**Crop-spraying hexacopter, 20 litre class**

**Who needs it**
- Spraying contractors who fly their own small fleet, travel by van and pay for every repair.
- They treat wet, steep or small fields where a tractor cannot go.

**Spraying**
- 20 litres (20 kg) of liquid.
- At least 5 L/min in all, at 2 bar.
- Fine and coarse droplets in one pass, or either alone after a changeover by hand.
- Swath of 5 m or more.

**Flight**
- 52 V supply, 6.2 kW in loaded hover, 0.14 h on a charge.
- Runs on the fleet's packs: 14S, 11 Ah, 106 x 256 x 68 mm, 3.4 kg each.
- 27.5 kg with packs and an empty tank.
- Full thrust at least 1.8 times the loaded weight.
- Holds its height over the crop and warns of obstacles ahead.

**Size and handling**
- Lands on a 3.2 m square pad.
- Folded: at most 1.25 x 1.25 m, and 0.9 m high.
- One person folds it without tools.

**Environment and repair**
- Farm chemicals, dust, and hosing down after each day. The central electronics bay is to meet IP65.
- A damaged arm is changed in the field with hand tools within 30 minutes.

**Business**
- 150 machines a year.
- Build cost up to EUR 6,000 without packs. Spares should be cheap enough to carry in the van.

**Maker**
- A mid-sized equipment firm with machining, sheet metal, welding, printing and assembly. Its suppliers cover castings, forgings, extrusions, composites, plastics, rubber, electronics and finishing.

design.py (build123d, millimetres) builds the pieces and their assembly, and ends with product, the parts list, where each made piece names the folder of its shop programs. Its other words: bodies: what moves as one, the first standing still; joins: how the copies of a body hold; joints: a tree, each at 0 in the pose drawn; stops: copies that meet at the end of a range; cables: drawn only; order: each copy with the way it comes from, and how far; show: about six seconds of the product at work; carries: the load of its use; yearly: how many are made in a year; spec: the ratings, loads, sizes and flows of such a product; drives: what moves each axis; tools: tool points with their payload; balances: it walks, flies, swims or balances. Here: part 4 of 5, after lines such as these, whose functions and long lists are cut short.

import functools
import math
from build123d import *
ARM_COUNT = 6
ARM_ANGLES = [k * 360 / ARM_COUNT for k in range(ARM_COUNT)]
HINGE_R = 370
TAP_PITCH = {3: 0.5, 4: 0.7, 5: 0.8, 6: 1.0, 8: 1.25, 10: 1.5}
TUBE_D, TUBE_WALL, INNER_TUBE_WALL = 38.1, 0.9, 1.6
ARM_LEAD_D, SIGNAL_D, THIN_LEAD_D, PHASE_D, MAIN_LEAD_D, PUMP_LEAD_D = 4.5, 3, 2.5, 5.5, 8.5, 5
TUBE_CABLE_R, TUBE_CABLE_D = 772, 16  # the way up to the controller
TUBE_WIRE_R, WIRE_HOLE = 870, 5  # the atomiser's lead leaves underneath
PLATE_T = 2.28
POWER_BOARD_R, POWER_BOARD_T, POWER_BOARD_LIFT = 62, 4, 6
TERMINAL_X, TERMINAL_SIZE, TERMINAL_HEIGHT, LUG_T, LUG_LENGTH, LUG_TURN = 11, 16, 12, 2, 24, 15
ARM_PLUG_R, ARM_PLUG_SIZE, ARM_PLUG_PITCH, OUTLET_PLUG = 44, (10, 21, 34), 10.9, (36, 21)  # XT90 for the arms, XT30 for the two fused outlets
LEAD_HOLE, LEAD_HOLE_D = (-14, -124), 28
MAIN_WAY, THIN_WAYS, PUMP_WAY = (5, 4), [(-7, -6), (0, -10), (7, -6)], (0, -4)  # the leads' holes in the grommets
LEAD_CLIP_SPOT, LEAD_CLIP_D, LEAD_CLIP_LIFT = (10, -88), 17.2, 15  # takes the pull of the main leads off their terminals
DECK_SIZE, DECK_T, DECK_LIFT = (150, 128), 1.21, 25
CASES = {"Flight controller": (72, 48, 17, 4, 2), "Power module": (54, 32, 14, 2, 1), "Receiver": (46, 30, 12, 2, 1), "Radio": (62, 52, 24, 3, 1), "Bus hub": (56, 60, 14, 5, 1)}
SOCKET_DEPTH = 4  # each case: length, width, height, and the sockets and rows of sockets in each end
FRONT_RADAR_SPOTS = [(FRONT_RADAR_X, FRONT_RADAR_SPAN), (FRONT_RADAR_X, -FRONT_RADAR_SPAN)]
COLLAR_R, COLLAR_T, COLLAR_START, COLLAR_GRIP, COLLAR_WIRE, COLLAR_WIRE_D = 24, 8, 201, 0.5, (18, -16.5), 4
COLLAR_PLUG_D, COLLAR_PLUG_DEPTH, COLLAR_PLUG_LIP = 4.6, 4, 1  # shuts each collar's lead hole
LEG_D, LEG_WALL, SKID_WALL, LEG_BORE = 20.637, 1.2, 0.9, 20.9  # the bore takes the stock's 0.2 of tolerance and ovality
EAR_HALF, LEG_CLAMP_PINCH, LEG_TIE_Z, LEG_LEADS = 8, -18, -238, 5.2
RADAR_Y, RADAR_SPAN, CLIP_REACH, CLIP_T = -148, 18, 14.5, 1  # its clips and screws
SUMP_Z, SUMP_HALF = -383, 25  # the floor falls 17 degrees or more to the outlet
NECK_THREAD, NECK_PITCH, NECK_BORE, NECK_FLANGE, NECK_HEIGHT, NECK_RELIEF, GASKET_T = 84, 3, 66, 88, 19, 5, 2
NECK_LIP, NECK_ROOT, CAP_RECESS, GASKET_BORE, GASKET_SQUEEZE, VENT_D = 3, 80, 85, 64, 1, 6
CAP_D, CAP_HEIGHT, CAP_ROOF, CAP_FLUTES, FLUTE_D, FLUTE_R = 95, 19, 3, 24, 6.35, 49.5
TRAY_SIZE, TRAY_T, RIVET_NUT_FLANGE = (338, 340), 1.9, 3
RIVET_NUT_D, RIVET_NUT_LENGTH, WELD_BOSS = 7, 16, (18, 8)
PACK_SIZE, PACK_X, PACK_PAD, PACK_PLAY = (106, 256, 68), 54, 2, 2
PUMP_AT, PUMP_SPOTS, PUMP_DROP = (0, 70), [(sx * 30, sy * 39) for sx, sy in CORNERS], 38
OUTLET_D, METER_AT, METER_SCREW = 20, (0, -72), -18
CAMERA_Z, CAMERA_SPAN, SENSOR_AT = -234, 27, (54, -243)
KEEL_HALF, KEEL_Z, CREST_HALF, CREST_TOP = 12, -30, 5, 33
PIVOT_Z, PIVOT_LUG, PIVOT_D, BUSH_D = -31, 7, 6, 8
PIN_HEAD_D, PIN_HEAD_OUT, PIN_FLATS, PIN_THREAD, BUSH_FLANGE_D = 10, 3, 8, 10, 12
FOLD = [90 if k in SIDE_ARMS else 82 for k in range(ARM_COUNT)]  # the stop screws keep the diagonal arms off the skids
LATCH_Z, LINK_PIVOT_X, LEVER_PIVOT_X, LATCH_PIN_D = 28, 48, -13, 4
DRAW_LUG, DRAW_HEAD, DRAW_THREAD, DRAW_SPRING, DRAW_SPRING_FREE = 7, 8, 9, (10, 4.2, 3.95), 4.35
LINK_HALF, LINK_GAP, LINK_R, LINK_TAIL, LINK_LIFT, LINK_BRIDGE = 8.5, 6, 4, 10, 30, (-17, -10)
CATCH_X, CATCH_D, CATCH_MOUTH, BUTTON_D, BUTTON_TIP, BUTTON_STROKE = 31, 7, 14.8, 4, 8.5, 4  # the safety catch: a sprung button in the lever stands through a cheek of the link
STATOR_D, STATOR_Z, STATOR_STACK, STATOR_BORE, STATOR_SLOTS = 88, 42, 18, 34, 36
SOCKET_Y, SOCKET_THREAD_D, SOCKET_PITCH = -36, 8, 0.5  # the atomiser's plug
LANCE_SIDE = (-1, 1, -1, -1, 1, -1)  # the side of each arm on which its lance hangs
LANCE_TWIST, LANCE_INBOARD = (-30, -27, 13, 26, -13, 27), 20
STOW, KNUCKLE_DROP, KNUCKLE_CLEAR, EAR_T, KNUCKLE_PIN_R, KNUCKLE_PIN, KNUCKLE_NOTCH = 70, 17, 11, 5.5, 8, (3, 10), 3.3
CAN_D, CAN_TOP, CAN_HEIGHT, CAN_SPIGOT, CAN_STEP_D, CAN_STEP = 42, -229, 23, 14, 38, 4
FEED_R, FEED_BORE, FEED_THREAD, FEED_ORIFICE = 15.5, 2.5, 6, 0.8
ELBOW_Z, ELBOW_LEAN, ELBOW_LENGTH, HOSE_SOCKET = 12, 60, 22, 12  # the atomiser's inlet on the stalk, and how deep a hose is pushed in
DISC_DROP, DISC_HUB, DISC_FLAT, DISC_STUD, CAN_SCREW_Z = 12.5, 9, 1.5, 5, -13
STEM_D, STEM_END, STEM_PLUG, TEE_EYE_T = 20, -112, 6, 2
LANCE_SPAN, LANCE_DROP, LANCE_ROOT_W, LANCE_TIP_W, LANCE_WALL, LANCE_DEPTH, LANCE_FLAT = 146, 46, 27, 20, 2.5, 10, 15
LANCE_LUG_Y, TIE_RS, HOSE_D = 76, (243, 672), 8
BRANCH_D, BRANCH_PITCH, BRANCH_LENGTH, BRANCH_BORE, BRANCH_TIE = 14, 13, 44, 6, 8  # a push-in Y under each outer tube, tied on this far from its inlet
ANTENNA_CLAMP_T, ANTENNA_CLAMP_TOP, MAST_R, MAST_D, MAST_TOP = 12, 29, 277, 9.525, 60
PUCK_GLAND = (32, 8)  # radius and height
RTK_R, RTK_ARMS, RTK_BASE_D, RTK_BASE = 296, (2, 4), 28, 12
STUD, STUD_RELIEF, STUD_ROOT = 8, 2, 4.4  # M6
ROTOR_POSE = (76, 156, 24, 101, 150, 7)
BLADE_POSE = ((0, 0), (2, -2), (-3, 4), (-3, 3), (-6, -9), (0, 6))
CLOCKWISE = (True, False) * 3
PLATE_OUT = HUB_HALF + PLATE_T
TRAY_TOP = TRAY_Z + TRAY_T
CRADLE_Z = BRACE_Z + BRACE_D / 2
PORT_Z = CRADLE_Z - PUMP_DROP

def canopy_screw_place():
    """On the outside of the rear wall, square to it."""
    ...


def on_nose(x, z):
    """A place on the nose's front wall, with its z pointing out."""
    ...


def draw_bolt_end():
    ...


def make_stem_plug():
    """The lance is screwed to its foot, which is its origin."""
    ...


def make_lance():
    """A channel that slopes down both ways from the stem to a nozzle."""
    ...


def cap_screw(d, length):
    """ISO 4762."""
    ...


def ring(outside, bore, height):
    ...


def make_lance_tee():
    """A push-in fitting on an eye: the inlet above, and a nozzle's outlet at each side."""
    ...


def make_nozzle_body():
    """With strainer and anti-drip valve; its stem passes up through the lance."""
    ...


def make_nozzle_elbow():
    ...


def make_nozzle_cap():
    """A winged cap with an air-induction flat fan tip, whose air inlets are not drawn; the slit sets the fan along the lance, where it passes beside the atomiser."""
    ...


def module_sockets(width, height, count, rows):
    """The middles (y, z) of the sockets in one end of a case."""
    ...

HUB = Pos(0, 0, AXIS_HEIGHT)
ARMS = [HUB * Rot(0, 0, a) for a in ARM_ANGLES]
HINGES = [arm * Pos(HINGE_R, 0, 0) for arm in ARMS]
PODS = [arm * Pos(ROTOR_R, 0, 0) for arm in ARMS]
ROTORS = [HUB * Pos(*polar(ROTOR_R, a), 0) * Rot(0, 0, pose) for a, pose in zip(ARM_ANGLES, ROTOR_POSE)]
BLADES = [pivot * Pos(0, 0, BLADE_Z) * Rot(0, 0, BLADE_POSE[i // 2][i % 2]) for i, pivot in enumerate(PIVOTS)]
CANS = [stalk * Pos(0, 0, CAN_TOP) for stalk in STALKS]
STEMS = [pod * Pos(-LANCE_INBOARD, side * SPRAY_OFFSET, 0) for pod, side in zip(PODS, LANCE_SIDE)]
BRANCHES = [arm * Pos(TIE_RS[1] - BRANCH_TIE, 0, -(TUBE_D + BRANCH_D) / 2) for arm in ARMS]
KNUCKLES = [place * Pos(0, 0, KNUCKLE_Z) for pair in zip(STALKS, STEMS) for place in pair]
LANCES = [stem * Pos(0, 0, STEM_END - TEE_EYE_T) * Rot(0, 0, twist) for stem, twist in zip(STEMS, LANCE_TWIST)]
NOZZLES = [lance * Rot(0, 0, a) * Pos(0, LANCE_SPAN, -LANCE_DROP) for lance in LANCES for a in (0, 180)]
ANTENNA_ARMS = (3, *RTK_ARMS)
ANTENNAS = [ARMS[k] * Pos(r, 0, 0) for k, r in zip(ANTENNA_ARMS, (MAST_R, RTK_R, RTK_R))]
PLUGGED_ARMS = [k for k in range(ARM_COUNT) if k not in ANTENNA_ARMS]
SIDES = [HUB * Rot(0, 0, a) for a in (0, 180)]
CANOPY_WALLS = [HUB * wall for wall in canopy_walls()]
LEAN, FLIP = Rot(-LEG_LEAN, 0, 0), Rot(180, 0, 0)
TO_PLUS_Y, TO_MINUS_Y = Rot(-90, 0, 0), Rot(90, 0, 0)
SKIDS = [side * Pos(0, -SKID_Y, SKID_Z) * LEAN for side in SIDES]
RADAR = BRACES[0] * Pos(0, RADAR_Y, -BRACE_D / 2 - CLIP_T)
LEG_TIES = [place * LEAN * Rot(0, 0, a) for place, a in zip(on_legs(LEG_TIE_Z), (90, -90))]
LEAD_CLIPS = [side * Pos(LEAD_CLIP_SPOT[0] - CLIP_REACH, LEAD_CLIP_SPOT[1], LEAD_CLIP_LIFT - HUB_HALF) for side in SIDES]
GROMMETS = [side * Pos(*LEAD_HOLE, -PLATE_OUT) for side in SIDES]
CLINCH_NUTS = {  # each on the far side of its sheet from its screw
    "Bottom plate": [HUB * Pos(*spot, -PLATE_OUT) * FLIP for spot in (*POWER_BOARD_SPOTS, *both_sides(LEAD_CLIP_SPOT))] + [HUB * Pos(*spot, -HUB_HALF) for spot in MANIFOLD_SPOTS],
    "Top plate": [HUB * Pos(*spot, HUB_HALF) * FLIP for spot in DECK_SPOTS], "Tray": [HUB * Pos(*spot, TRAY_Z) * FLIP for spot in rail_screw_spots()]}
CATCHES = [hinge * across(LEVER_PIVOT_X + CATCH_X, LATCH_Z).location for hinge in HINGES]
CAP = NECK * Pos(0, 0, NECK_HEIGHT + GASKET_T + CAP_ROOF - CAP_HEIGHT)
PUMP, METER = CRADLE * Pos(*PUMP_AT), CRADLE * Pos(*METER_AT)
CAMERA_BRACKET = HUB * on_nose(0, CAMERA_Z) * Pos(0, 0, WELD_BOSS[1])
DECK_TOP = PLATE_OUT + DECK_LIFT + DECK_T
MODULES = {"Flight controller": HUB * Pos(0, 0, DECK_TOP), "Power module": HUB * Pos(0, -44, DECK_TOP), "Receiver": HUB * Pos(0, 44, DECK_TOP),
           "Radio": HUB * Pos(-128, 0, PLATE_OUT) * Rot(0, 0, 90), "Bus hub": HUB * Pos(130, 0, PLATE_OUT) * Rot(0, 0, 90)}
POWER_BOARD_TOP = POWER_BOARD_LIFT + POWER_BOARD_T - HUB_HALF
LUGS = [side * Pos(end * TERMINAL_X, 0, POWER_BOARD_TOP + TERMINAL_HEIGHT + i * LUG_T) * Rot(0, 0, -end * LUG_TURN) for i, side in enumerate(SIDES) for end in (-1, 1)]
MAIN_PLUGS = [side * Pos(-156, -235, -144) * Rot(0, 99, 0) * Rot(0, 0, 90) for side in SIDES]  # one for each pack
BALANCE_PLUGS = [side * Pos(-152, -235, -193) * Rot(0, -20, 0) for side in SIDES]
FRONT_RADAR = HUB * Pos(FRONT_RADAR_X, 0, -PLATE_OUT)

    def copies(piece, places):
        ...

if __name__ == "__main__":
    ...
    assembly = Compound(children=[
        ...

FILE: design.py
        *copies(make_stem_plug(), [stem * Pos(0, 0, STEM_END) for stem in STEMS]),  # Stem plug
        *copies(make_lance_tee(), LANCES),  # Lance tee
        *copies(ring(14, HOSE_D, 4), [lance * Pos(-19, 0, 8.5) * port for lance in LANCES for port in (TO_PLUS_Y * Pos(0, 0, 18), TO_MINUS_Y * Pos(0, 0, 18), Pos(0, 0, 20))]),  # Tee collet
        *copies(make_lance(), LANCES),  # Lance
        *copies(cap_screw(6, 16), [lance * Pos(0, 0, -LANCE_WALL) * FLIP for lance in LANCES]),  # Lance screw
        *copies(make_nozzle_body(), [nozzle * Pos(0, 0, -LANCE_WALL) for nozzle in NOZZLES]),  # Nozzle body
        *copies(make_nozzle_elbow(), NOZZLES),  # Nozzle elbow
        *copies(make_nozzle_cap(), [nozzle * Pos(0, 0, -LANCE_WALL - 36) for nozzle in NOZZLES]),  # Nozzle cap
    ])


# ---------------------------------------------------------------- the product
X, Y, Z = Vector(1, 0, 0), Vector(0, 1, 0), Vector(0, 0, 1)
ALU, BLACK = "aluminium 6061-T6", "#17181a anodised aluminium"
CARBON, NYLON = "#2e3033 paint", "#1c1d1f plastic"


def at(place, *point):
    return [round(v, 3) for v in (place * Pos(*(point or (0, 0, 0)))).position]


def way(place, *vector):
    return [round(v, 5) for v in (place * Pos(*vector)).position - place.position]


def named(piece, *numbers):
    return [f"{piece}-{n}" for n in numbers]


def every(piece, count, first=1):
    return named(piece, *range(first, first + count))


def of(k, piece, each=1):
    """The copies of a piece on arm k."""
    return every(piece, each, k * each + 1)


def all_of(k, counts):
    return [copy for piece, each in counts.items() for copy in of(k, piece, each)]


def one(k, piece):
    return of(k, piece)[0]


def blades_of(k):
    return of(k // 2, "Clockwise blade" if CLOCKWISE[k] else "Anticlockwise blade", 2)


def made(name, material, finish, **more):
    return name, {"folder": name.lower().replace(" ", "_"), "material": material, "finish": finish, **more}


def bought(name, what, finish=None, grams=None, **more):
    return name, {"bought": what, **({"finish": finish} if finish else {}), **({"grams": grams} if grams else {}), **more}


def thread(male, d, start, end, pitch=None):
    return {"male": male, "d": d, "pitch": pitch or TAP_PITCH[d], "from": list(start), "to": list(end)}


def stud_threads(height):
    return [thread(True, 6, (0, 0, -STUD_RELIEF), (0, 0, -STUD)), thread(True, 6, (0, 0, height + STUD_RELIEF), (0, 0, height + STUD))]


def spacer_threads(length):
    return [thread(True, 3, (0, 0, 0), (0, 0, -4)), thread(False, 3, (0, 0, length), (0, 0, length - 5))]


SCREWS = {  # every screw that has no lock nut goes in with threadlocker
    "ISO7380 M3x6": ["Canopy screw", "Bracket screw", "Deck screw", "Lead clip screw", "Rail screw", "Camera screw", "Floor screw", "Strap screw"],
    "ISO7380 M3x8": ["Board screw", "Spacer screw", "Spray screw", "Front radar screw", "Lamp screw"], "ISO7380 M3x12": ["Strap bolt"], "ISO4762 M3x25": ["Manifold screw"],
    "ISO7380 M4x8": ["Socket screw"], "ISO7380 M4x10": ["Radar screw"], "ISO7380 M4x16": ["Plate screw"], "ISO7380 M4x20": ["Cradle bolt", "Knuckle screw"], "ISO7380 M4x35": ["Leg bolt"],
    "ISO4762 M4x8": ["Pump screw"], "ISO4762 M4x12": ["Motor screw"], "ISO4762 M4x14": ["Hub screw"], "ISO4762 M4x16": ["Leg pinch screw", "Antenna pinch screw"], "ISO4762 M4x20": ["Pinch screw"],
    "ISO4762 M4x50": ["Cross bolt"], "ISO4762 M4x55": ["Root bolt", "Key bolt"], "ISO7380 M5x8": ["Camera bracket screw"], "ISO7380 M5x20": ["Tank screw"],
    "ISO7380 M6x16": ["Blade screw"], "ISO4762 M6x16": ["Lance screw"], "ISO7380 M8x12": ["Terminal screw"],
    "ISO10511 M3": ["Disc nut", "Strap nut"], "ISO10511 M4": ["Root nut", "Key nut", "Leg nut", "Cross nut", "Draw nut", "Knuckle nut"], "ISO7040 M5": ["Hinge nut"],
    "ISO4026 M3x8": ["Can screw"], "ISO4026 M4x10": ["Stop screw"], "CLINCH M3": ["Clinch nut"], "CLINCH M4": ["Cradle nut"], "DIN6799 3.2": ["Latch clip"], "DIN6799 9": ["Shaft clip"],
    "ISO2338 3x10": ["Knuckle pin"], "BEARING 6001": ["Bearing outer ring", "Bearing inner ring"]}  # sealed; balls and seals are drawn as part of the outer ring
MOTOR_KIT = "frameless outrunner motor 98 x 28, 36 slots, 42 magnets, 110 rpm/V, 52 V 3800 W"
PUMP_UNIT = "brushless motor with controller and diaphragm pump head, 44 to 61 V 60 W, 8 L/min, IP67"
DISC_UNIT = "sealed brushless motor 24 x 18 with driver, 12 V 30 W"
TEE_UNIT = "push-in tee 8 with mounting eye"
CATCH_UNIT = "stainless spring plunger 7 x 12, round pin 4, stroke 4, 5 to 12 N"
PACK_UNIT = "lithium polymer pack 14S 11 Ah 51.8 V 25C with protection board for parallel use, 250 A fuse and thermistor"

pieces = dict([
    *[made(name, ALU, CARBON) for name in ("Bottom plate", "Top plate", "Deck", "Tray", "Spray plate", "Inner tube", "Outer tube", "Stalk")],
    *[made(name, ALU, BLACK) for name in (
        "Root clamp", "Hub spacer", "Leg socket", "Leg", "Skid tee", "Skid", "Brace tee", "Brace", "Leg clamp", "Pack rail", "Pack stop", "Camera bracket", "Antenna clamp", "Inner hinge", "Outer hinge",
        "Latch link", "Pod mount", "Motor base", "Motor bell", "Controller housing", "Controller floor", "Lamp holder", "Stalk mount", "Stalk knuckle", "Stem knuckle", "Atomiser can", "Stem plug")],
    *[made(name, "aluminium 7075-T6", BLACK) for name in ("Latch lever", "Propeller hub", "Propeller strap")],
    *[made(name, "aluminium 5052-H32", BLACK) for name in ("Canopy bracket", "Controller strap", "Cradle")],
    *[made(name, "rubber EPDM", "black rubber") for name in ("Canopy seal", "Arm collar", "Arm seal", "Pack pad", "Flex sleeve")],
    made("Cap gasket", "foam", "white foam"),
    *[made(name, "foam", "#8d918c foam") for name in ("End sleeve", "Middle sleeve")],
    *[made(name, "PA6-GF30", "#55575a plastic") for name in ("Clockwise blade", "Anticlockwise blade")],
    *[made(name, "PA6-GF30", NYLON) for name in ("Atomiser shroud", "Lance")],
    made("Atomiser disc", "acetal (POM)", NYLON),
    made("Canopy", "ABS", "#e8162e plastic"),
    made("Tank", "HDPE", "#f1f1f4 plastic"),
    made("Filler neck", "HDPE", "#f1f1f4 plastic", threads=[thread(True, NECK_THREAD, (0, 0, NECK_LIP + NECK_RELIEF), (0, 0, NECK_HEIGHT), NECK_PITCH)]),
    made("Filler cap", "PP", NYLON, threads=[thread(False, NECK_THREAD, (0, 0, 0), (0, 0, CAP_HEIGHT - CAP_ROOF - NECK_RELIEF), NECK_PITCH)]),
    made("Lamp lens", "PC", "clear"),
    made("Hinge pin", "stainless steel 303", "stainless steel", threads=[thread(True, 5, (0, 0, -KEEL_HALF), (0, 0, 1 - KEEL_HALF - PIN_THREAD))]),
    made("Draw bolt", "stainless steel 303", "stainless steel", threads=[thread(True, 4, (0, 0, draw_bolt_end() - DRAW_THREAD), (0, 0, draw_bolt_end()))]),
    made("Hinge bush", "phosphor bronze", "bronze"),
    made("Motor shaft", "stainless steel 420", "stainless steel"),
    made("Mast", ALU, BLACK, threads=stud_threads(MAST_TOP - ANTENNA_CLAMP_TOP)),
    made("Antenna base", ALU, BLACK, threads=stud_threads(RTK_BASE)),
    made("Power board", "FR4", "green"),
    made("Lamp board", "FR4", "white"),
    *[bought(name, size, "stainless steel") for size, names in SCREWS.items() for name in names],
    *[bought(name, f"hexagon spacer M3 x {length}, male and female", "aluminium", grams, threads=spacer_threads(length))
      for name, length, grams in (("Board spacer", POWER_BOARD_LIFT, 0.5), ("Long spacer", LEAD_CLIP_LIFT, 1), ("Deck spacer", DECK_LIFT, 1.7))],
    bought("Rivet nut", "closed-end knurled rivet nut M5 with under-head seal", "stainless steel", 3, threads=[thread(False, 5, (0, 0, RIVET_NUT_FLANGE), (0, 0, 2 - RIVET_NUT_LENGTH))]),
    bought("Weld boss", "spin-weld boss with blind brass insert M5", "#f1f1f4 plastic", 2.5, material="HDPE", threads=[thread(False, 5, (0, 0, WELD_BOSS[1]), (0, 0, 1))]),
    *[bought(name, f"closed rubber grommet for a hole of {LEAD_HOLE_D}, punched for its leads", "black rubber", 4, material="rubber EPDM") for name in ("Grommet", "Rear grommet")],
    *[bought(name, f"rubber grommet for a hole of {hole}", "black rubber", grams, material="rubber EPDM")
      for name, hole, grams in (("Floor grommet", TUBE_CABLE_D, 0.7), ("Stalk grommet", WIRE_HOLE, 0.1), ("Tube grommet", WIRE_HOLE, 0.1), ("Collar grommet", COLLAR_WIRE_D, 0.1))],
    bought("Collar plug", f"rubber blanking plug for a hole of {COLLAR_WIRE_D}", "black rubber", 0.1, material="rubber EPDM"),
    bought("Radar clip", "P-clip 16 x 12", "blackened steel", 4),
    bought("Lead clip", "rubber-lined P-clip 17 x 12", "blackened steel", 4),
    bought("Latch pin", "stainless clevis pin 4 x 19 with a groove for its clip", "stainless steel", 2),
    bought("Latch catch", CATCH_UNIT, "stainless steel", 2), bought("Latch button", CATCH_UNIT, "stainless steel", 0.9),
    bought("Draw spring", f"set of stainless disc springs DIN 2093 10 x 4.2 x 0.6, three nested pairs in series, {DRAW_SPRING_FREE} free", "stainless steel", 1.8),
    bought("Hinge spring", "set of three nested stainless disc springs DIN 2093 12 x 5.2 x 0.6, 2.15 free", "stainless steel", 1.3),
    bought("Knuckle spring", "stainless disc spring DIN 2093 10 x 4.2 x 0.6, 0.85 free", "stainless steel", 0.3),
    bought("Knuckle washer", "fibre friction washer 4.2 x 12 x 0.5", NYLON, 0.1, material="phenolic laminate"),
    bought("Rotor spring", "stainless crest-to-crest wave spring 12.5 x 16.5, 6.5 free, 60 N at 4", "stainless steel", 0.6),
    bought("Blade ring", "ORING 18x3", "black rubber"),
    bought("Skid plug", "rubber tube plug 19", "#8d918c rubber", 10, material="rubber EPDM"),
    *[bought(name, "cable tie 3.6 x 200", NYLON, 1, material="PA6", flexible=True) for name in ("Cable tie", "Branch tie", "Leg tie")],
    bought("Blade washer", "acetal thrust washer 12 x 25 x 1", NYLON, 0.5, material="acetal (POM)"),
    bought("Motor stator", MOTOR_KIT, "copper", 400), bought("Motor rotor", MOTOR_KIT, "#17181a paint", 210),
    bought("Controller", "potted brushless motor controller board, 14S 100 A, sensorless, with sockets for all leads and two switched 12 V 3 A outlets", "green", 70),
    bought("Phase plug", "sealed three-pole motor plug and socket with 5 mm bullets, 100 A", NYLON, 9),
    bought("Atomiser plug", "sealed M8 panel socket and plug, 3 poles, 4 A", NYLON, 6, threads=[thread(True, SOCKET_THREAD_D, (0, 0, 0), (0, 0, 6), SOCKET_PITCH)]),
    bought("Arm plug", "XT90 board socket and plug, 45 A, 90 A for seconds", "#e3b71c plastic", 15),
    bought("Arm fuse", "fast surface-mounted board fuse 80 A, 75 V DC", "white plastic", 2),
    bought("Terminal", "tinned brass board terminal M8, 36 pins, 250 A, 450 A for seconds", "tin", 22, material="brass C360",
           threads=[thread(False, 8, (0, 0, TERMINAL_HEIGHT), (0, 0, 1))]),
    bought("Cable lug", "tinned copper tube lug 16 mm2 M8, crimped and sleeved", "tin", 7, material="copper"),
    bought("Disc motor", DISC_UNIT, "aluminium", 22), bought("Disc shaft", DISC_UNIT, "stainless steel", 14, threads=[thread(True, 3, (0, 0, 1 - DISC_DROP), (0, 0, -DISC_DROP - DISC_STUD))]),
    bought("Pump", PUMP_UNIT, NYLON, 545), bought("Pump shaft", PUMP_UNIT, "steel", 140),
    bought("Feed barb", f"metering hose barb M5 for 4 mm bore, orifice {FEED_ORIFICE}", "stainless steel", 2, threads=[thread(True, 5, (0, 0, 0), (0, 0, -4.5))]),
    bought("Stalk clip", "hose clip 19 with push-in anti-drip elbow 8, opening at 0.7 bar", NYLON, 5, material="acetal (POM)"),
    bought("Sleeve band", "stepless hose clip 19 x 6", "blackened steel", 2),
    bought("Lance tee", TEE_UNIT, NYLON, 10, material="acetal (POM)"), bought("Tee collet", TEE_UNIT, "#1f5fd0 plastic", 1, material="acetal (POM)"),
    bought("Nozzle body", "nozzle body with strainer and anti-drip valve", NYLON, 15, material="PA6", threads=[thread(True, 10, (0, 0, 0), (0, 0, 10), 1)]),
    bought("Nozzle elbow", "push-in elbow 8, M10 x 1 inside", NYLON, 5, material="acetal (POM)", threads=[thread(False, 10, (0, 0, 0), (0, 0, 9), 1)]),
    bought("Nozzle cap", "bayonet cap with gasket and low-pressure air-induction flat fan tip 110-01, 0.33 L/min at 2 bar", "#e03a1e plastic", 6, material="acetal (POM)"),
    bought("Hose branch", "push-in union Y 8", NYLON, 11, material="acetal (POM)"),
    bought("Manifold", "push-in manifold, 12 in and six times 8 out", NYLON, 55, material="acetal (POM)"),
    bought("Flow meter", "turbine flow meter 0.3 to 10 L/min with an input for a dry-run probe, 5 V", NYLON, 40, material="PA6"),
    bought("Outlet filter", "spin-weld tank outlet with 50 mesh filter bowl and dry-run probe", NYLON, 40, material="HDPE"),
    bought("Strainer", "filler strainer basket 66", "white plastic", 12, material="PP"),
    bought("Vent", "snap-in rubber tank vent valve 6", "#d8d8d4 rubber", 0.3, material="rubber FKM"),
    bought("Rear pack", PACK_UNIT, NYLON, 3400), bought("Front pack", PACK_UNIT, "#6b6f6c plastic", 3400),
    bought("Pack strap", "hook and loop cinch strap with buckle, 25 x 750", "black fabric", 20, material="fabric", flexible=True),
    bought("Main plug", "anti-spark battery plug and socket QS10, 180 A, 300 A for seconds", NYLON, 70),
    bought("Balance plug", "battery balance and data plug, 16 poles", NYLON, 8),
    bought("Front radar", "obstacle radar 24 GHz, 12 V 2 W, blind within 1.5 m", NYLON, 70, threads=[thread(False, 3, (0, y, 0), (0, y, -9)) for _, y in FRONT_RADAR_SPOTS]),
    bought("Flight controller", "agricultural flight controller with gyros, accelerometers and barometer, 16 sockets, 5 V 3 W", NYLON, 90),
    bought("Power module", "power module 14S to 12 V 5 A and 5 V 3 A", NYLON, 45),
    bought("Receiver", "radio control receiver 2.4 GHz, 5 V", NYLON, 20),
    bought("Radio", "data and RTK radio with fan, 12 V 6 W", NYLON, 85),
    bought("Bus hub", "CAN bus hub, 10 ports, 12 V", NYLON, 45),
    bought("Satellite puck", "satellite receiver with compass, 5 V", "white plastic", 35, threads=[thread(False, 6, (0, 0, 0), (0, 0, STUD + 1))]),

    bought("Position antenna", "helical RTK antenna", NYLON, 18, threads=[thread(False, 6, (0, 0, 0), (0, 0, STUD + 1))]),
    bought("Camera", "gimbal camera with lamp, 12 V 3 W", NYLON, 60, threads=[thread(False, 3, (x, 0, 0), (x, 0, 6)) for x in (9, -9)]),
    bought("Level sensor", "capacitive liquid level sensor, 5 V, in a spin-weld holder", NYLON, 14, material="HDPE"),
    bought("Radar", "terrain radar 24 GHz, 12 V 2 W", NYLON, 110, threads=[thread(False, 4, (CLIP_REACH, y, 0), (CLIP_REACH, y, -12)) for y in (RADAR_SPAN, -RADAR_SPAN)]),
])

bodies = {"frame": ["Bottom plate-1"], "pump shaft": ["Pump shaft-1"], "cap": ["Filler cap-1", "Vent-1", "Cap gasket-1"]}
joints = [
    {"name": "pump", "type": "hinge", "on": "frame", "moves": "pump shaft", "at": at(PUMP, 0, 0, -PUMP_DROP), "axis": X},
    {"name": "cap", "type": "screw", "on": "frame", "moves": "cap", "at": at(CAP), "axis": Z, "pitch": NECK_PITCH, "range": [0, 1680], "comes_out": True}]
for n, (main, balance) in enumerate(zip(MAIN_PLUGS, BALANCE_PLUGS), 1):  # the plugs only hang on their leads
    bodies |= {f"main plug {n}": [f"Main plug-{n}"], f"balance plug {n}": [f"Balance plug-{n}"]}
    joints += [{"name": f"main plug {n}", "type": "hinge", "on": "frame", "moves": f"main plug {n}", "at": at(main), "axis": way(main, 0, 0, 1), "slack": True},
               {"name": f"balance plug {n}", "type": "ball", "on": "frame", "moves": f"balance plug {n}", "at": at(balance, 0, 0, 19), "axis": way(balance, 0, 0, 1), "slack": True}]
drives = [{"joint": "pump", "by": ["Pump-1", "Pump shaft-1"], "rated": 0.16, "peak": 0.3, "speed": 18000}]
stops = []
IN_COLLAR = dict(zip(ANTENNA_ARMS, every("Collar grommet", len(ANTENNA_ARMS)))) | dict(zip(PLUGGED_ARMS, every("Collar plug", len(PLUGGED_ARMS))))
joins = [
    ["Canopy seal-1", "Bottom plate-1", "glue"], ["Strainer-1", "Filler neck-1", "rests"],
    *[[name, "Tank-1", "weld"] for name in ("Filler neck-1", "Outlet filter-1", "Level sensor-1", *every("Weld boss", 2))],
    ["Vent-1", "Filler cap-1", "snap"], ["Cap gasket-1", "Filler cap-1", "press"], ["Pack pad-1", "Tray-1", "glue"],
    *[[name, "Tank-1", "crimp"] for name in every("Rivet nut", 8)],
    *[[name, "Brace-1", "clamp"] for name in every("Radar clip", 2)],
    *[[name, "Bottom plate-1", "snap"] for name in ("Grommet-1", "Rear grommet-1")],
    *[[f"Clinch nut-{n}", f"{sheet}-1", "press"] for n, sheet in enumerate((sheet for sheet, nuts in CLINCH_NUTS.items() for _ in nuts), 1)],
    *[[name, "Cradle-1", "press"] for name in every("Cradle nut", 9)],
    *[[name, "Power board-1", "solder"] for name in every("Terminal", 2) + every("Arm plug", ARM_COUNT) + every("Arm fuse", ARM_COUNT)],
    # The avionics sit on double-sided foam tape and peel off
    *[[f"{name}-1", "Deck-1", "glue"] for name in ("Flight controller", "Power module", "Receiver")],
    *[[f"{name}-1", "Top plate-1", "glue"] for name in ("Radio", "Bus hub")],
    *[[strap, held, "tie"] for strap in every("Pack strap", 2) for held in ("Tray-1", "Rear pack-1", "Front pack-1")],
    *[[f"{name}-{n}", f"Leg-{n}", how] for name, count, how in (("Leg clamp", 4, "clamp"), ("Leg tie", 2, "tie")) for n in range(1, count + 1)],
    *[[f"{name}-{i + 1}", f"Skid-{i // 2 + 1}", "press"] for name in ("End sleeve", "Skid plug") for i in range(4)],
    *[[f"Middle sleeve-{n}", f"Skid-{n}", "press"] for n in (1, 2)],
    *[[name, one(k, "Arm collar"), "press"] for k, name in IN_COLLAR.items()],
    *[[f"Antenna clamp-{i + 1}", one(k, "Inner tube"), "clamp"] for i, k in enumerate(ANTENNA_ARMS)]]

BLADE_LEAD, BLADE_LAG = 115.5, 116.5  # a blade swings each way until it meets one of the hub's screws
ON_ARM = {"Outer hinge": 1, "Hinge bush": 2, "Stop screw": 1, "Draw bolt": 1, "Draw spring": 1, "Draw nut": 1, "Outer tube": 1, "Controller housing": 1, "Controller": 1,
          "Controller floor": 1, "Floor screw": 2, "Floor grommet": 1, "Phase plug": 1, "Tube grommet": 1, "Controller strap": 2, "Strap screw": 4, "Strap bolt": 2, "Strap nut": 2,
          "Pod mount": 1, "Motor base": 1, "Motor screw": 4, "Motor stator": 1, "Bearing outer ring": 2, "Lamp holder": 1, "Lamp board": 1, "Lamp lens": 1, "Lamp screw": 2,
          "Spray plate": 1, "Plate screw": 2, "Spray screw": 8, "Atomiser plug": 1, "Stalk mount": 2, "Knuckle pin": 2, "Knuckle washer": 2, "Knuckle screw": 2, "Knuckle spring": 2, "Knuckle nut": 2,
          "Hose branch": 1, "Branch tie": 1}
ON_ATOMISER = {"Stalk knuckle": 1, "Stalk grommet": 1, "Stalk": 1, "Stalk clip": 1, "Atomiser can": 1, "Can screw": 1, "Feed barb": 1, "Disc motor": 1, "Atomiser shroud": 1}
ON_LANCE = {"Stem knuckle": 1, "Stem plug": 1, "Lance tee": 1, "Tee collet": 3, "Lance": 1, "Lance screw": 1, "Nozzle body": 2, "Nozzle elbow": 2, "Nozzle cap": 2}
ON_ROTOR = {"Motor rotor": 1, "Motor bell": 1, "Motor shaft": 1, "Shaft clip": 1, "Rotor spring": 1, "Bearing inner ring": 2, "Propeller hub": 1, "Hub screw": 4, "Blade washer": 4,
            "Propeller strap": 1, "Blade screw": 2}
ARM_JOINS = [("Inner hinge", "Inner tube", "clamp"), ("Outer hinge", "Outer tube", "clamp"), ("Pod mount", "Outer tube", "clamp"),
             ("Arm collar", "Inner tube", "press"), ("Arm seal", "Inner tube", "press"), ("Latch catch", "Latch lever", "glue"),
             ("Controller", "Controller housing", "glue"), ("Phase plug", "Controller housing", "glue"), ("Floor grommet", "Controller floor", "snap"), ("Tube grommet", "Outer tube", "snap"),
             ("Motor stator", "Motor base", "glue"), ("Motor rotor", "Motor bell", "glue"), ("Motor shaft", "Motor bell", "press"), ("Lamp board", "Lamp holder", "glue"), ("Lamp lens", "Lamp holder", "glue"),
             ("Stalk grommet", "Stalk knuckle", "press"), ("Atomiser can", "Stalk", "glue"), ("Atomiser shroud", "Atomiser can", "glue")]


def stowed(k):
    """The propeller's hub turned across the arm, and both blades swung back along it."""
    off = ROTOR_POSE[k] - ARM_ANGLES[k]
    turn = 90 - off % 180
    swing = 90 if (off + turn) % 360 == 90 else -90
    return {f"rotor {k + 1}": turn, f"blade {k + 1}a": swing - BLADE_POSE[k][0], f"blade {k + 1}b": -swing - BLADE_POSE[k][1]}


def heads(k):
    """An arm's two spray heads in the order in which they are swung in: first the one that stands inboard where they cross."""
    return [f"stalk {k + 1}", f"stem {k + 1}"][::1 if LANCE_SIDE[k] * LANCE_TWIST[k] > 0 else -1]


def unlatched(k):
    """The three moves that open an arm's latch."""
    return [(f"button {k + 1}", BUTTON_STROKE), (f"lever {k + 1}", 90), (f"link {k + 1}", LINK_LIFT)]


for k, (hinge, pod) in enumerate(zip(HINGES, PODS)):
    n, level, latch = k + 1, way(hinge, 0, 1, 0), unlatched(k)
    (stalk_sleeve, stem_sleeve), bands = of(k, "Flex sleeve", 2), of(k, "Sleeve band", 3)
    bodies[f"arm {n}"] = all_of(k, ON_ARM) + of(k, "Pinch screw", 4)[1:] + [of(k, piece, 2)[1] for piece in ("Cross bolt", "Cross nut")]
    bodies[f"atomiser {n}"] = all_of(k, ON_ATOMISER) + [stalk_sleeve, bands[0]]
    bodies[f"lance {n}"] = all_of(k, ON_LANCE) + [stem_sleeve, *bands[1:]]
    bodies[f"link {n}"] = all_of(k, {"Latch link": 1, "Latch pin": 2, "Latch clip": 2})
    bodies[f"lever {n}"] = of(k, "Latch lever") + of(k, "Latch catch")
    bodies[f"button {n}"] = of(k, "Latch button")
    bodies[f"rotor {n}"] = all_of(k, ON_ROTOR)
    bodies[f"disc {n}"] = of(k, "Disc shaft") + of(k, "Atomiser disc") + of(k, "Disc nut")
    joints += [
        {"name": f"fold {n}", "type": "hinge", "on": "frame", "moves": f"arm {n}", "at": at(hinge, 0, 0, PIVOT_Z), "axis": level, "range": [0, FOLD[k]],
         "after": {**stowed(k), **dict.fromkeys(heads(k), STOW), **dict(latch)}, "holds_by": [one(k, "Latch lever"), one(k, "Inner hinge")]},
        {"name": f"link {n}", "type": "hinge", "on": f"arm {n}", "moves": f"link {n}", "at": at(hinge, LINK_PIVOT_X, 0, LATCH_Z), "axis": level, "range": [0, LINK_LIFT],
         "after": dict(latch[:2]), "holds_by": "hand"},
        {"name": f"lever {n}", "type": "hinge", "on": f"link {n}", "moves": f"lever {n}", "at": at(hinge, LEVER_PIVOT_X, 0, LATCH_Z), "axis": way(hinge, 0, -1, 0), "range": [0, 90],
         "after": dict(latch[:1]), "holds_by": [one(k, "Latch button"), one(k, "Latch link")]},
        {"name": f"button {n}", "type": "slide", "on": f"lever {n}", "moves": f"button {n}", "at": at(CATCHES[k]), "axis": way(hinge, 0, -1, 0), "range": [0, BUTTON_STROKE]},
        {"name": f"rotor {n}", "type": "hinge", "on": f"arm {n}", "moves": f"rotor {n}", "at": at(pod, 0, 0, STATOR_Z), "axis": Z}]
    for i, (name, body, knuckle_piece) in enumerate(((f"stalk {n}", f"atomiser {n}", "Stalk knuckle"), (f"stem {n}", f"lance {n}", "Stem knuckle"))):
        joints.append({"name": name, "type": "hinge", "on": f"arm {n}", "moves": body, "at": at(KNUCKLES[2 * k + i]), "axis": level, "range": [0, STOW],
                       "holds_by": [one(2 * k + i, "Knuckle washer"), one(k, knuckle_piece)], **({"after": {heads(k)[0]: STOW}} if name == heads(k)[1] else {})})
        stops += [{"joint": name, "at": end, "between": [one(k, knuckle_piece), one(2 * k + i, "Knuckle pin")]} for end in (0, STOW)]
        joins.append([one(2 * k + i, "Knuckle pin"), one(2 * k + i, "Stalk mount"), "press"])
    joints.append({"name": f"disc {n}", "type": "hinge", "on": f"atomiser {n}", "moves": f"disc {n}", "at": at(CANS[k], 0, 0, -CAN_HEIGHT), "axis": Z})
    drives += [{"joint": f"rotor {n}", "by": [one(k, "Motor stator"), one(k, "Motor rotor")], "rated": 4, "peak": 8, "speed": 27000},
               {"joint": f"disc {n}", "by": [one(k, "Disc motor"), one(k, "Disc shaft")], "rated": 0.02, "peak": 0.05, "speed": 60000}]
    stops += [{"joint": f"fold {n}", "at": 0, "between": [one(k, "Outer hinge"), one(k, "Inner hinge")]},
              {"joint": f"fold {n}", "at": FOLD[k], "between": [one(k, "Stop screw"), one(k, "Inner hinge")]},
              {"joint": f"lever {n}", "at": 0, "between": [one(k, "Latch lever"), one(k, "Latch link")]},
              {"joint": f"lever {n}", "at": 90, "between": [one(k, "Latch lever"), one(k, "Inner hinge")]},
              {"joint": f"link {n}", "at": LINK_LIFT, "between": [one(k, "Latch link"), one(k, "Outer hinge")]},
              *[{"joint": f"button {n}", "at": end, "between": [one(k, "Latch button"), one(k, "Latch catch")]} for end in (0, BUTTON_STROKE)]]
    for i, copy in enumerate(blades_of(k)):
        name, pose, o_rings = f"blade {n}{'ab'[i]}", BLADE_POSE[k][i], of(2 * k + i, "Blade ring", 2)
        back, ahead = (BLADE_LEAD, BLADE_LAG) if CLOCKWISE[k] else (BLADE_LAG, BLADE_LEAD)
        bodies[name] = [copy, *o_rings]
        joins += [[o_ring, copy, "press"] for o_ring in o_rings]
        joints.append({"name": name, "type": "hinge", "on": f"rotor {n}", "moves": name, "at": at(BLADES[2 * k + i]), "axis": Z, "range": [-back - pose, ahead - pose],
                       "holds_by": [o_rings[0], of(2 * k + i, "Blade washer", 2)[0]]})
    joins += [[one(k, a), one(k, b), how] for a, b, how in ARM_JOINS]
    joins += [*[[sleeve, one(k, spigot), "press"] for sleeve, spigots in ((stalk_sleeve, ("Stalk knuckle", "Stalk")), (stem_sleeve, ("Stem knuckle", "Stem plug"))) for spigot in spigots],
              [one(k, "Stalk clip"), stalk_sleeve, "clamp"], *[[band, sleeve, "clamp"] for band, sleeve in zip(bands, (stalk_sleeve, stem_sleeve, stem_sleeve))]]
    joins += [[clamp, one(k, "Inner tube"), "clamp"] for half in (0, ARM_COUNT) for clamp in of(k + half, "Root clamp", 2)]
    joins += [[one(k, tie), one(k, held), "tie"] for tie, held in (("Cable tie", "Inner tube"), ("Branch tie", "Outer tube"), ("Branch tie", "Hose branch"))]
    joins += [[strap, one(k, "Outer tube"), "clamp"] for strap in of(k, "Controller strap", 2)]
    joins += [[bush, one(k, "Outer hinge"), "press"] for bush in of(k, "Hinge bush", 2)] + [[c, one(k, "Motor base"), "press"] for c in of(k, "Bearing outer ring", 2)]
    joins += [[cap, body, "press"] for cap, body in zip(of(k, "Nozzle cap", 2), of(k, "Nozzle body", 2))]  # a quarter-turn bayonet


def put(names, side=None, travel=30, **more):
    return {"put": [names] if isinstance(names, str) else names, **({"from": list(side), "travel": travel} if side is not None else {}), **more}


def group(name, steps, side, travel):
    """Built aside, then put on as one."""
    return [{"group": name, "steps": steps}, put(f"@{name}", side, travel)]


def motor_steps(k):
    """The bell is balanced with its shaft and magnet ring. The shaft then slides through the bearings, and guides the ring over the stator."""
    lower, upper = ([of(k, piece, 2)[i] for piece in ("Bearing outer ring", "Bearing inner ring")] for i in (0, 1))
    bell = [put(of(k, "Motor bell")), put(of(k, "Motor shaft"), Z, 60), put(of(k, "Motor rotor"), -Z, 45), put(of(k, "Rotor spring"), -Z, 50)]
    return [put(of(k, "Motor base")), put(upper, Z, 15), put(lower, -Z, 15), put(of(k, "Motor stator"), Z, 45),
            *group(f"bell {k + 1}", bell, Z, 50), put(of(k, "Shaft clip"), way(ROTORS[k], -1, 0, 0), 60)]


def spray_steps(k):
    sleeves, bands, out, side = of(k, "Flex sleeve", 2), of(k, "Sleeve band", 3), Vector(way(ARMS[k], 1, 0, 0)), Vector(way(ARMS[k], 0, 1, 0))

    def knuckle_steps(i):
        mount = [put(of(i, "Stalk mount")), put(of(i, "Knuckle pin"), -side, 12), put(of(i, "Knuckle screw"), side), put(of(i, "Knuckle washer"), -side, 20)]
        return [*group(f"mount {i + 1}", mount, side, 35), put(of(i, "Knuckle spring"), -side, 15), put(of(i, "Knuckle nut"), -side, 15)]

    atomiser = [put(of(k, "Atomiser can")), put(of(k, "Disc motor") + of(k, "Disc shaft"), -Z), put(of(k, "Can screw"), out, 15),
                put(of(k, "Atomiser shroud"), -Z), put(of(k, "Atomiser disc"), -Z), put(of(k, "Disc nut"), -Z, 10), put(of(k, "Feed barb"), Z), put(of(k, "Stalk"), Z), put(sleeves[0], Z),
                put(of(k, "Stalk clip"), Z, 60), put(bands[0], Z), put(of(k, "Stalk knuckle"), Z), put(of(k, "Stalk grommet"), out, 10), *knuckle_steps(2 * k)]
    lance = [put(of(k, "Lance")), put(of(k, "Nozzle body", 2), -Z), put(of(k, "Nozzle elbow", 2), Z), put(of(k, "Nozzle cap", 2), -Z), put(of(k, "Lance tee") + of(k, "Tee collet", 3), Z),
             put(of(k, "Stem plug"), Z, 40), put(of(k, "Lance screw"), -Z), put(sleeves[1], Z), put(bands[2], Z, 60), put(bands[1], Z), put(of(k, "Stem knuckle"), Z), *knuckle_steps(2 * k + 1)]
    return [put(of(k, "Spray plate")), put(of(k, "Atomiser plug"), -Z, 10), *group(f"atomiser head {k + 1}", atomiser, -Z, 20), *group(f"lance head {k + 1}", lance, -Z, 20),
            put(of(k, "Spray screw", 8), Z, 15)]


def hinge_steps(k):
    """The draw nut is set last, with the lever lifted."""
    out, side, pins, clips = Vector(way(ARMS[k], 1, 0, 0)), Vector(way(ARMS[k], 0, 1, 0)), of(k, "Latch pin", 2), of(k, "Latch clip", 2)
    latch = [put(of(k, "Latch lever")), put(of(k, "Latch catch") + of(k, "Latch button"), side, 15),
             put(of(k, "Latch link"), -Z, aside={one(k, "Latch button"): list(-BUTTON_STROKE * side)}), put(pins[1], -side), put(clips[1], Z, 10)]
    return [put(of(k, "Outer hinge")), put(of(k, "Hinge bush", 2)[0], side, 10), put(of(k, "Hinge bush", 2)[1], -side, 10), put(of(k, "Stop screw"), out, 20),
            put(of(k, "Draw bolt"), -out), put(of(k, "Draw spring"), out, 15), put(of(k, "Draw nut"), out, 15),
            put(of(k, "Inner hinge"), -out), put(of(k, "Hinge pin"), side, 40), put(of(k, "Hinge spring"), -side, 15), put(of(k, "Hinge nut"), -side, 15),
            {"group": f"latch {k + 1}", "steps": latch}, put(f"@latch {k + 1}", path=[list(-1.5 * out), list(30 * Z)]), put(pins[0], -side), put(clips[0], Z, 10)]


def arm_steps(k):
    n, out, side = k + 1, Vector(way(ARMS[k], 1, 0, 0)), Vector(way(ARMS[k], 0, 1, 0))
    antenna = [step for i, arm in enumerate(ANTENNA_ARMS) if arm == k for step in (put(f"Antenna clamp-{i + 1}", -out, 240), put(f"Antenna pinch screw-{i + 1}", side))]
    controller = [put(of(k, "Controller housing")), put(of(k, "Controller"), -Z), put(of(k, "Phase plug"), out, 15), put(of(k, "Controller floor"), -Z),
                  put(of(k, "Floor grommet"), -Z, 10), put(of(k, "Floor screw", 2), -Z)]
    straps = [step for i, hand in enumerate((side, -side)) for step in (put(of(k, "Controller strap", 2)[i], hand), put(of(2 * k + i, "Strap screw", 2), hand))]
    lamp = [put(of(k, "Lamp holder")), put(of(k, "Lamp board"), out), put(of(k, "Lamp lens"), out)]
    pod = [put(of(k, "Pod mount")), *group(f"motor {n}", motor_steps(k), Z, 20), put(of(k, "Motor screw", 4), -Z, 60), *group(f"lamp {n}", lamp, out, 30),
           put(of(k, "Lamp screw", 2)[0], side), put(of(k, "Lamp screw", 2)[1], -side)]
    return [*hinge_steps(k), put(of(k, "Inner tube"), -out, 60), put(of(k, "Outer tube"), out, 60), put(of(k, "Cross bolt", 2), -side, 55), put(of(k, "Cross nut", 2), side),
            *antenna, put(of(k, "Arm collar"), -out, 140), put(IN_COLLAR[k], out, 10), put(of(k, "Arm seal"), -out), put(of(k, "Hose branch"), -Z),
            put(of(k, "Cable tie") + of(k, "Branch tie"), in_place="tied"), put(of(k, "Tube grommet"), -Z, 10),
            *group(f"controller {n}", controller, Z, 20), *straps, put(of(k, "Strap bolt", 2), side), put(of(k, "Strap nut", 2), -side),
            *group(f"pod {n}", pod, out, 75), *group(f"spray {n}", spray_steps(k), -Z, 20), put(of(k, "Plate screw", 2), -Z), put(of(k, "Pinch screw", 4), side)]


def propeller_steps(k):
    """Its two blades are paired by weight to 0.1 g, and it is balanced whole before it goes on."""
    washers, o_rings = of(k, "Blade washer", 4), of(k, "Blade ring", 4)
    propeller = [put(of(k, "Propeller hub")), put(washers[::2], Z), put(o_rings[::2], Z), put(blades_of(k), Z), put(o_rings[1::2], Z), put(washers[1::2], Z),
                 put(of(k, "Propeller strap"), Z), put(of(k, "Blade screw", 2), Z)]
    return [*group(f"propeller {k + 1}", propeller, Z, 20), put(of(k, "Hub screw", 4), Z)]


def leg_steps(i, travel):
    down, inward = Vector(way(SKIDS[i], 0, 0, -1)), Vector(way(SKIDS[i], 0, 1, 0))
    return [put(of(i, "Leg", 2), down, travel), put(of(i, "Leg bolt", 2), -inward, 40), put(of(i, "Leg nut", 2), inward, 10)]


def gear_steps():
    """The tank, with tray, cradle and braces, slides up the front legs; the rear legs then go up through the braces' tees and the tray's clamps."""
    return [*leg_steps(0, 40), *group("tank", tank_steps, way(SKIDS[0], 0, 0, -1), 520), *leg_steps(1, 420), put(every("Leg pinch screw", 2), X, 20), put(every("Leg pinch screw", 2, 3), -X, 20),
            *[put(named(piece, *pair), side * outside, 40) for pair, outside in (((17, 20), -X), ((18, 19), X)) for piece, side in (("Leg bolt", 1), ("Leg nut", -1))],
            put(every("Leg tie", 2), in_place="tied"), *skid_steps(0), *skid_steps(1)]


def skid_steps(i):
    down, inward, along_skid = (Vector(way(SKIDS[i], *v)) for v in ((0, 0, -1), (0, 1, 0), (1, 0, 0)))
    skid = [put(of(i, "Skid")), put(of(i, "Middle sleeve"), along_skid, 420),
            *[put(of(i, piece, 2)[end], (2 * end - 1) * along_skid, travel) for piece, travel in (("Skid tee", 230), ("End sleeve", 170), ("Skid plug", 20)) for end in (0, 1)],
            put(of(4 + i, "Leg bolt", 2), -inward, 40), put(of(4 + i, "Leg nut", 2), inward, 10)]
    return [*group(f"skid {i + 1}", skid, down, 40), put(of(2 + i, "Leg bolt", 2), -inward, 40), put(of(2 + i, "Leg nut", 2), inward, 10)]


nose = Vector(way(CAMERA_BRACKET, 0, 0, 1))
camera_steps = [put("Camera bracket-1"), put("Camera-1", nose), put(every("Camera screw", 2), -nose)]
tray_steps = [put("Tray-1"), put(every("Clinch nut", 6, 13), -Z, 5), put("Pack pad-1", Z), put([*every("Pack rail", 2), "Pack stop-1"], Z), put(every("Rail screw", 6), Z)]
left_brace = [put("Brace-1"), put(every("Radar clip", 2), -Y, 150), put("Radar-1", -Z), put(every("Radar screw", 2), Z)]
cradle_steps = [put("Cradle-1"), put(every("Cradle nut", 9), Z, 5), put(["Pump-1", "Pump shaft-1"], -Z), put("Flow meter-1", -Z), put(every("Pump screw", 5), -Z, 80),
                *group("brace", left_brace, -Z, 20), put("Brace-2", -Z), put(every("Cradle bolt", 4), -Z), put(every("Brace tee", 2), -Y, 40), put(every("Brace tee", 2, 3), Y, 40),
                put(every("Leg bolt", 4, 13), -Z, 40), put(every("Leg nut", 4, 13), Z, 10)]
tank_steps = [
    put("Tank-1"), put(every("Rivet nut", 8), Z), put("Filler neck-1", Z), put("Outlet filter-1", -Z), put([*every("Weld boss", 2), "Level sensor-1"], nose),
    *group("camera", camera_steps, nose, 20), put(every("Camera bracket screw", 2), nose), put("Strainer-1", Z, 70),
    *group("cap", [put("Filler cap-1"), put("Vent-1", Z), put("Cap gasket-1", -Z)], Z, 20),
    *group("tray", tray_steps, Z, 20), put(every("Leg clamp", 4), Z), put(every("Tank screw", 8), Z, 22), *group("cradle", cradle_steps, -Z, 90)]
top_steps = [put("Top plate-1"), put(every("Clinch nut", 4, 9), -Z, 5), put(every("Root bolt", 24), Z, 60), put(every("Root clamp", 12, 13), -Z, 60)]
order = [
    put("Bottom plate-1"), put(every("Clinch nut", 6), -Z, 5), put(every("Clinch nut", 2, 7), Z, 5), put("Canopy seal-1", Z),
    put(["Grommet-1", "Rear grommet-1"], Z), put(every("Canopy bracket", 6), Z), put(every("Bracket screw", 12), -Z),
    put(every("Leg socket", 4), -Z), put(every("Socket screw", 8), Z), put("Front radar-1", -Z), put(every("Front radar screw", 2), Z), put("Manifold-1", -Z),
    put(every("Manifold screw", 2), -Z), put(every("Long spacer", 2), Z), put(every("Lead clip", 2), Z), put(every("Lead clip screw", 2), Z), put(every("Board spacer", 4), Z),
    *group("power board", [put("Power board-1"), put(every("Terminal", 2) + every("Arm plug", ARM_COUNT) + every("Arm fuse", ARM_COUNT), Z)], Z, 20), put(every("Board screw", 4), Z),
    put(every("Cable lug", 2), Z), put(every("Cable lug", 2, 3), Z), put(every("Terminal screw", 2), Z),
    put(every("Hub spacer", 4), Z), put(every("Spacer screw", 4), -Z), put(every("Root clamp", 12), Z), *group("top plate", top_steps, Z, 60), put(every("Spacer screw", 4, 5), Z),
    put(every("Root nut", 20)[:2] + every("Root nut", 20)[4:], -Z, 80), put(named("Root nut", 3, 4), path=[list(-10 * Z), list(80 * X)]),
    # Each arm slides into the slack clamps and gets its key bolt; the root bolts are tightened when all six are in
    *[step for k in range(ARM_COUNT) for step in (*group(f"arm {k + 1}", arm_steps(k), way(ARMS[k], 1, 0, 0), 130), put(of(k, "Key bolt"), Z, 60), put(of(k, "Key nut"), -Z))],
    *gear_steps(),
    put(every("Deck spacer", 4), Z), put("Deck-1", Z), put(every("Deck screw", 4), Z), put([f"{name}-1" for name in MODULES], Z),
    put(["Mast-1", *every("Antenna base", 2)], Z), put(["Satellite puck-1", *every("Position antenna", 2)], Z),
    put("Canopy-1", Z, 120), *[put(f"Canopy screw-{i + 1}", way(wall * canopy_screw_place(), 0, 0, 1)) for i, wall in enumerate(CANOPY_WALLS)],
    *[step for k in range(ARM_COUNT) for step in propeller_steps(k)],
    put("Front pack-1", -X, 420), put("Rear pack-1", -X, 320), put(every("Pack strap", 2), in_place="tied"), put(["Main plug-1", "Balance plug-1"], -X), put(["Main plug-2", "Balance plug-2"], X)]


# Supply rails
#   Battery: two 14S 11 Ah packs in parallel, 52 V. Each has its own 250 A fuse, 6 AWG pair and 180 A anti-spark plug (300 A for seconds), and comes out alone; the pairs are bolted to
#     the power board's M8 terminals. Each carries 60 A in loaded hover and 220 A with all six motors at their 3800 W; one alone holds the hover. Pulling both plugs is the hard stop.
#   Arms: six XT90 sockets on the power board, each behind an 80 A fuse; the board is laid out for 440 A; 52 V, 20 A each in hover and 73 A for seconds. A 12 AWG pair inside each arm ends in bullets on its
#     100 A controller; three 10 AWG phases, 46 A at rated torque and 92 A at peak, go on through a plug to the stator.
#   Arm 12 V: each controller has two switched outlets, for its lamp board (0.1 A) and, through the plug in the spray plate, its atomiser motor (2.5 A).
#   Pump: an XT30 socket behind a 4 A fuse, 52 V 1.2 A; its speed signal comes from the bus hub.
#   Avionics: an XT30 socket behind a 3 A fuse feeds the power module, which gives 5 V 3 A to the flight controller, receiver and satellite puck, and 12 V 5 A to the bus hub.
#   The bus hub feeds both radars and the camera with 12 V, and the level sensor and the flow meter, with the sump's dry-run probe, with 5 V; the radio with its fan takes 12 V
#     through the flight controller's port.
#   Signals: one lead from the flight controller inside each arm to its controller; coaxial leads from the radio to both position antennas. There are no brakes or encoders.
#   Each thin lead is a sheath with all its cores, and the braided sleeve that guards each arm lead from the seal to the controller is left out
# Liquid: sump, filter, flow meter, pump, manifold, then on each arm a Y, with one hose to the lance's tee and its two nozzles and one to the elbow on the stalk and its atomiser;
# 5.9 L/min in all at 2 bar. The discs spin whenever the pump runs. Every outlet has an anti-drip valve.
RED, DARK, HOSE = "red rubber", "black rubber", "#dfe6cf plastic"


def stop(body, place, point, heading):
    return [body, at(place, *point), list(Vector(way(place, *heading)).normalized())]


def route(place, *points, body="frame"):
    """Stops at points (x, y, z) of one place; a point heads from the one before it to the one after it unless it ends in a heading of its own."""
    spots = [Vector(p[:3]) for p in points]
    return [stop(body, place, p[:3], p[3] if len(p) > 3 else tuple(spots[min(i + 1, len(spots) - 1)] - spots[max(i - 1, 0)])) for i, p in enumerate(points)]


def out_of(name, end, index):
    """From the floor of one of a case's sockets to just outside it."""
    length, *section = CASES[name]
    y, z = module_sockets(*section)[index]
    return route(MODULES[name], *[(end * x, y, z, (end, 0, 0)) for x in (length / 2 - SOCKET_DEPTH, length / 2 + 3)])


def into(name, end, index):
    return [[body, point, [-v for v in heading]] for body, point, heading in out_of(name, end, index)[::-1]]


def down_through(i, spot):
    """Through a hole of the front or the rear grommet."""
    return route(GROMMETS[i], (*spot, PLATE_T + 3, NZ), (*spot, -3, NZ))


def slack(first, step, count, swing, z):
    """Waves in the outer tube, which the fold draws straight."""
    return [(HINGE_R + first + i * step, swing * (-1) ** i, z, PX) for i in range(count)]


def through_tie(i, x):
    return route(LEG_TIES[i], (x, -(LEG_D + LEG_LEADS) / 2, 1.8, NZ))


def from_branch(k, side):
    """Out of the Y's outlet on that side of arm k."""
    return route(BRANCHES[k], *[(x, side * BRANCH_PITCH / 2, 0, PX) for x in (BRANCH_LENGTH - HOSE_SOCKET, BRANCH_LENGTH)], body=f"arm {k + 1}")


def cable(d, finish, *routes):
    return {"d": d, "finish": finish, "through": [s for r in routes for s in r]}


PX, NX, PY, NY, PZ, NZ = (1, 0, 0), (-1, 0, 0), (0, 1, 0), (0, -1, 0), (0, 0, 1), (0, 0, -1)
PACK_MID, PACK_END, MANIFOLD_Z, DECK_MID = TRAY_TOP + PACK_PAD + 36, -PACK_X - PACK_SIZE[0] / 2, -PLATE_OUT - 13, DECK_TOP + 7
HOSE_Z = -(TUBE_D + HOSE_D + 0.2) / 2
cables = [
    cable(12, HOSE, route(HUB, (29, 0, PORT_Z, PX), (65, METER_AT[1] / 2, PORT_Z, NY)), route(METER, (25, 0, -PUMP_DROP, NX))),
    cable(12, HOSE, route(METER, (-25, 0, -PUMP_DROP, NX), (-65, 40, -PUMP_DROP, PY)), route(PUMP, (-65, -47.5, -PUMP_DROP, PY))),
    cable(12, HOSE, route(PUMP, (-65, 47.5, -PUMP_DROP, PY)), route(HUB, (-58, 176, -410), (-45, 200, -320, PZ), (-35, 200, -130, PZ), (-22, 130, -52, NY), (0, 42, MANIFOLD_Z, NY))),
    cable(PUMP_LEAD_D, DARK, route(HUB, (*OUTLET_PLUG, POWER_BOARD_TOP, PZ), (30, 21, 18), (4, 44, 32), (4, 90, 33, PY)), down_through(1, PUMP_WAY),
          route(HUB, (4, 164, -66), (0, 190, -150, NZ), (20, 192, -320, NZ), (70, 150, -420), (78, 104, PORT_Z, NY)), route(PUMP, (55, 12, -PUMP_DROP, NX))),
    cable(3, DARK, route(HUB, (0, -26, SUMP_Z - 24, NY)), route(METER, (0, 12, SUMP_Z - 24 - CRADLE_Z, NY))),
    cable(4, DARK, route(HUB, (-OUTLET_PLUG[0], OUTLET_PLUG[1], POWER_BOARD_TOP, PZ), (-34, 12, 24), (-50, -18, 38), (-58, -21, DECK_TOP, PZ), (-48, -36, DECK_MID + 6)), into("Power module", -1, 1)),
    cable(3, DARK, out_of("Power module", 1, 1), route(HUB, (49, -27, DECK_MID, PY)), into("Flight controller", 1, 0)),
    cable(3, DARK, out_of("Power module", 1, 0), route(HUB, (84, -54, DECK_MID), (124, -50, 36)), into("Bus hub", -1, 2)),
    cable(3, DARK, out_of("Receiver", 1, 0), route(HUB, (49, 27, DECK_MID, NY)), into("Flight controller", 1, 3)),
    cable(3, DARK, out_of("Flight controller", 1, 2), route(HUB, (76, 12, DECK_MID), (96, 44, 42)), into("Bus hub", 1, 4)),
    cable(3, DARK, out_of("Flight controller", -1, 2), route(HUB, (-76, 12, DECK_MID), (-100, 50, 42)), into("Radio", 1, 0))]
for i, (side, plug, clip) in enumerate(zip(SIDES, MAIN_PLUGS, LEAD_CLIPS)):
    body = f"main plug {i + 1}"
    for j, (hand, to_plug, to_pack) in enumerate(((-1, [(-22, -163, -58), (-38, -205, -104), (-70, -234, -140)], [(-232, -195, -112, PY), (-180, -112, PACK_MID)]),
                                                  (1, [(-8, -158, -62), (-30, -192, -108), (-72, -222, -141)], [(-242, -190, -106, PY), (-184, -98, PACK_MID + 4)]))):
        finish = RED if i == j else DARK
        cables += [cable(MAIN_LEAD_D, finish, route(LUGS[2 * i + j], (0, -LUG_LENGTH, LUG_T / 2, NY)), route(side, (hand * MAIN_WAY[0], -46, 2, NY)),
                         route(clip, (hand * MAIN_LEAD_D / 2, 0, LEAD_CLIP_D / 2 + CLIP_T, NY)), down_through(i, (hand * MAIN_WAY[0], MAIN_WAY[1])), route(side, *to_plug),
                         route(plug, (-hand * 5, 0, 36, NZ), body=body)),
                   cable(MAIN_LEAD_D, finish, route(plug, (-hand * 5, 0, -36, NZ), body=body), route(side, *to_pack, (PACK_END, -99 + hand * 6, PACK_MID, PX)))]
    cables.append(cable(3, DARK, route(BALANCE_PLUGS[i], (0, 0, 19, PZ), body=f"balance plug {i + 1}"), route(side, (-172, -200, -152), (-160, -150, -116), (PACK_END, -118, PACK_MID - 12, PX))))
for i, (port, end) in enumerate((
        (3, route(HUB, (-60, -165, -56), (-90, -186, -110, NZ), (-93, -201, -170)) + through_tie(0, -1.3) + route(HUB, (-104, -256, -272, NY), (-92, -304, -262), (-52, -318, -252))
         + route(CAMERA_BRACKET, (-20, -20, 11, PX))),
        (1, route(HUB, (-58, -160, -56), (-88, -183, -110, NZ), (-92, -198, -170)) + through_tie(0, 1.3) + route(HUB, (-103, -214, -285, (-0.4, 0.1, -1)), (-150, -212, -335), (-170, -166, -412))
         + route(RADAR, (-36, 0, -12, PX))),
        (0, route(HUB, (50, -160, -56), (90, -186, -110, NZ), (93, -200, -170)) + through_tie(1, 0) + route(HUB, (104, -256, -272, NY), (99, -296, -256))
         + route(HUB * on_nose(*SENSOR_AT), (13, 0, 10, NX))))):
    cables.append(cable(THIN_LEAD_D, DARK, out_of("Bus hub", -1, port), route(HUB, (112, -66 - 3 * i, 34), (60, -76 - 3 * i, 34, NX), (8, -118 - 3 * i, 30)), down_through(0, THIN_WAYS[i]), end))
for i, end in enumerate((route(HUB, (12, 168, -70), (10, 188, -150, NZ), (30, 190, -330, NZ), (92, 120, -440), (84, -50, -480)) + route(METER, (14, 0, -PUMP_DROP - 24, NX), (0, 0, -PUMP_DROP - 10, PZ)),
                         route(HUB, (40, 128, -48), (70, 80, -52), (120, 30, -60)) + route(FRONT_RADAR, (-7, 14, -37, PX)),
                         route(HUB, (-4, 166, -70), (-8, 189, -150, NZ), (12, 191, -330, NZ), (80, 146, -424), (84, 80, PORT_Z, NY)) + route(PUMP, (55, -12, -PUMP_DROP, NX)))):
    cables.append(cable(THIN_LEAD_D, DARK, out_of("Bus hub", 1, 2 - i), route(HUB, (112, 66 + 3 * i, 34), (64, 80 + 3 * i, 34, NX), (26, 122 + 3 * i, 28)), down_through(1, THIN_WAYS[i]), end))
for i, (k, place) in enumerate(zip(ANTENNA_ARMS, ANTENNAS)):
    (y, z), side = COLLAR_WIRE, -1 if k != 2 else 1
    top = (-PUCK_GLAND[0], 0, MAST_TOP + PUCK_GLAND[1], NX) if i == 0 else (-11, 0, ANTENNA_CLAMP_TOP + RTK_BASE + 6, NX)
    rise = [(-104, side * 60, 22, PZ)] if k != 4 else [(-20, -130, 22, PZ), (-50, -92, 34)]
    end = route(HUB, (-78, -14, DECK_MID, (3, 1, 0))) + into("Flight controller", -1, 1) if i == 0 else into("Radio", side, 1)
    gripped = [(COLLAR_START + COLLAR_T + x, y, z, NX) for x in (COLLAR_PLUG_LIP, -COLLAR_PLUG_DEPTH)]
    cables.append(cable(THIN_LEAD_D, DARK, route(place, top, (-46, 20, 20)), route(ARMS[k], (COLLAR_START + 21, y + 3, z + 6, (-3, -1, -4)), *gripped, (195, y + 6, z + 2), (184, 38, -8, NX)),
                        route(HUB, *rise, (-112 if i else -98, side * 54, 40)), end))
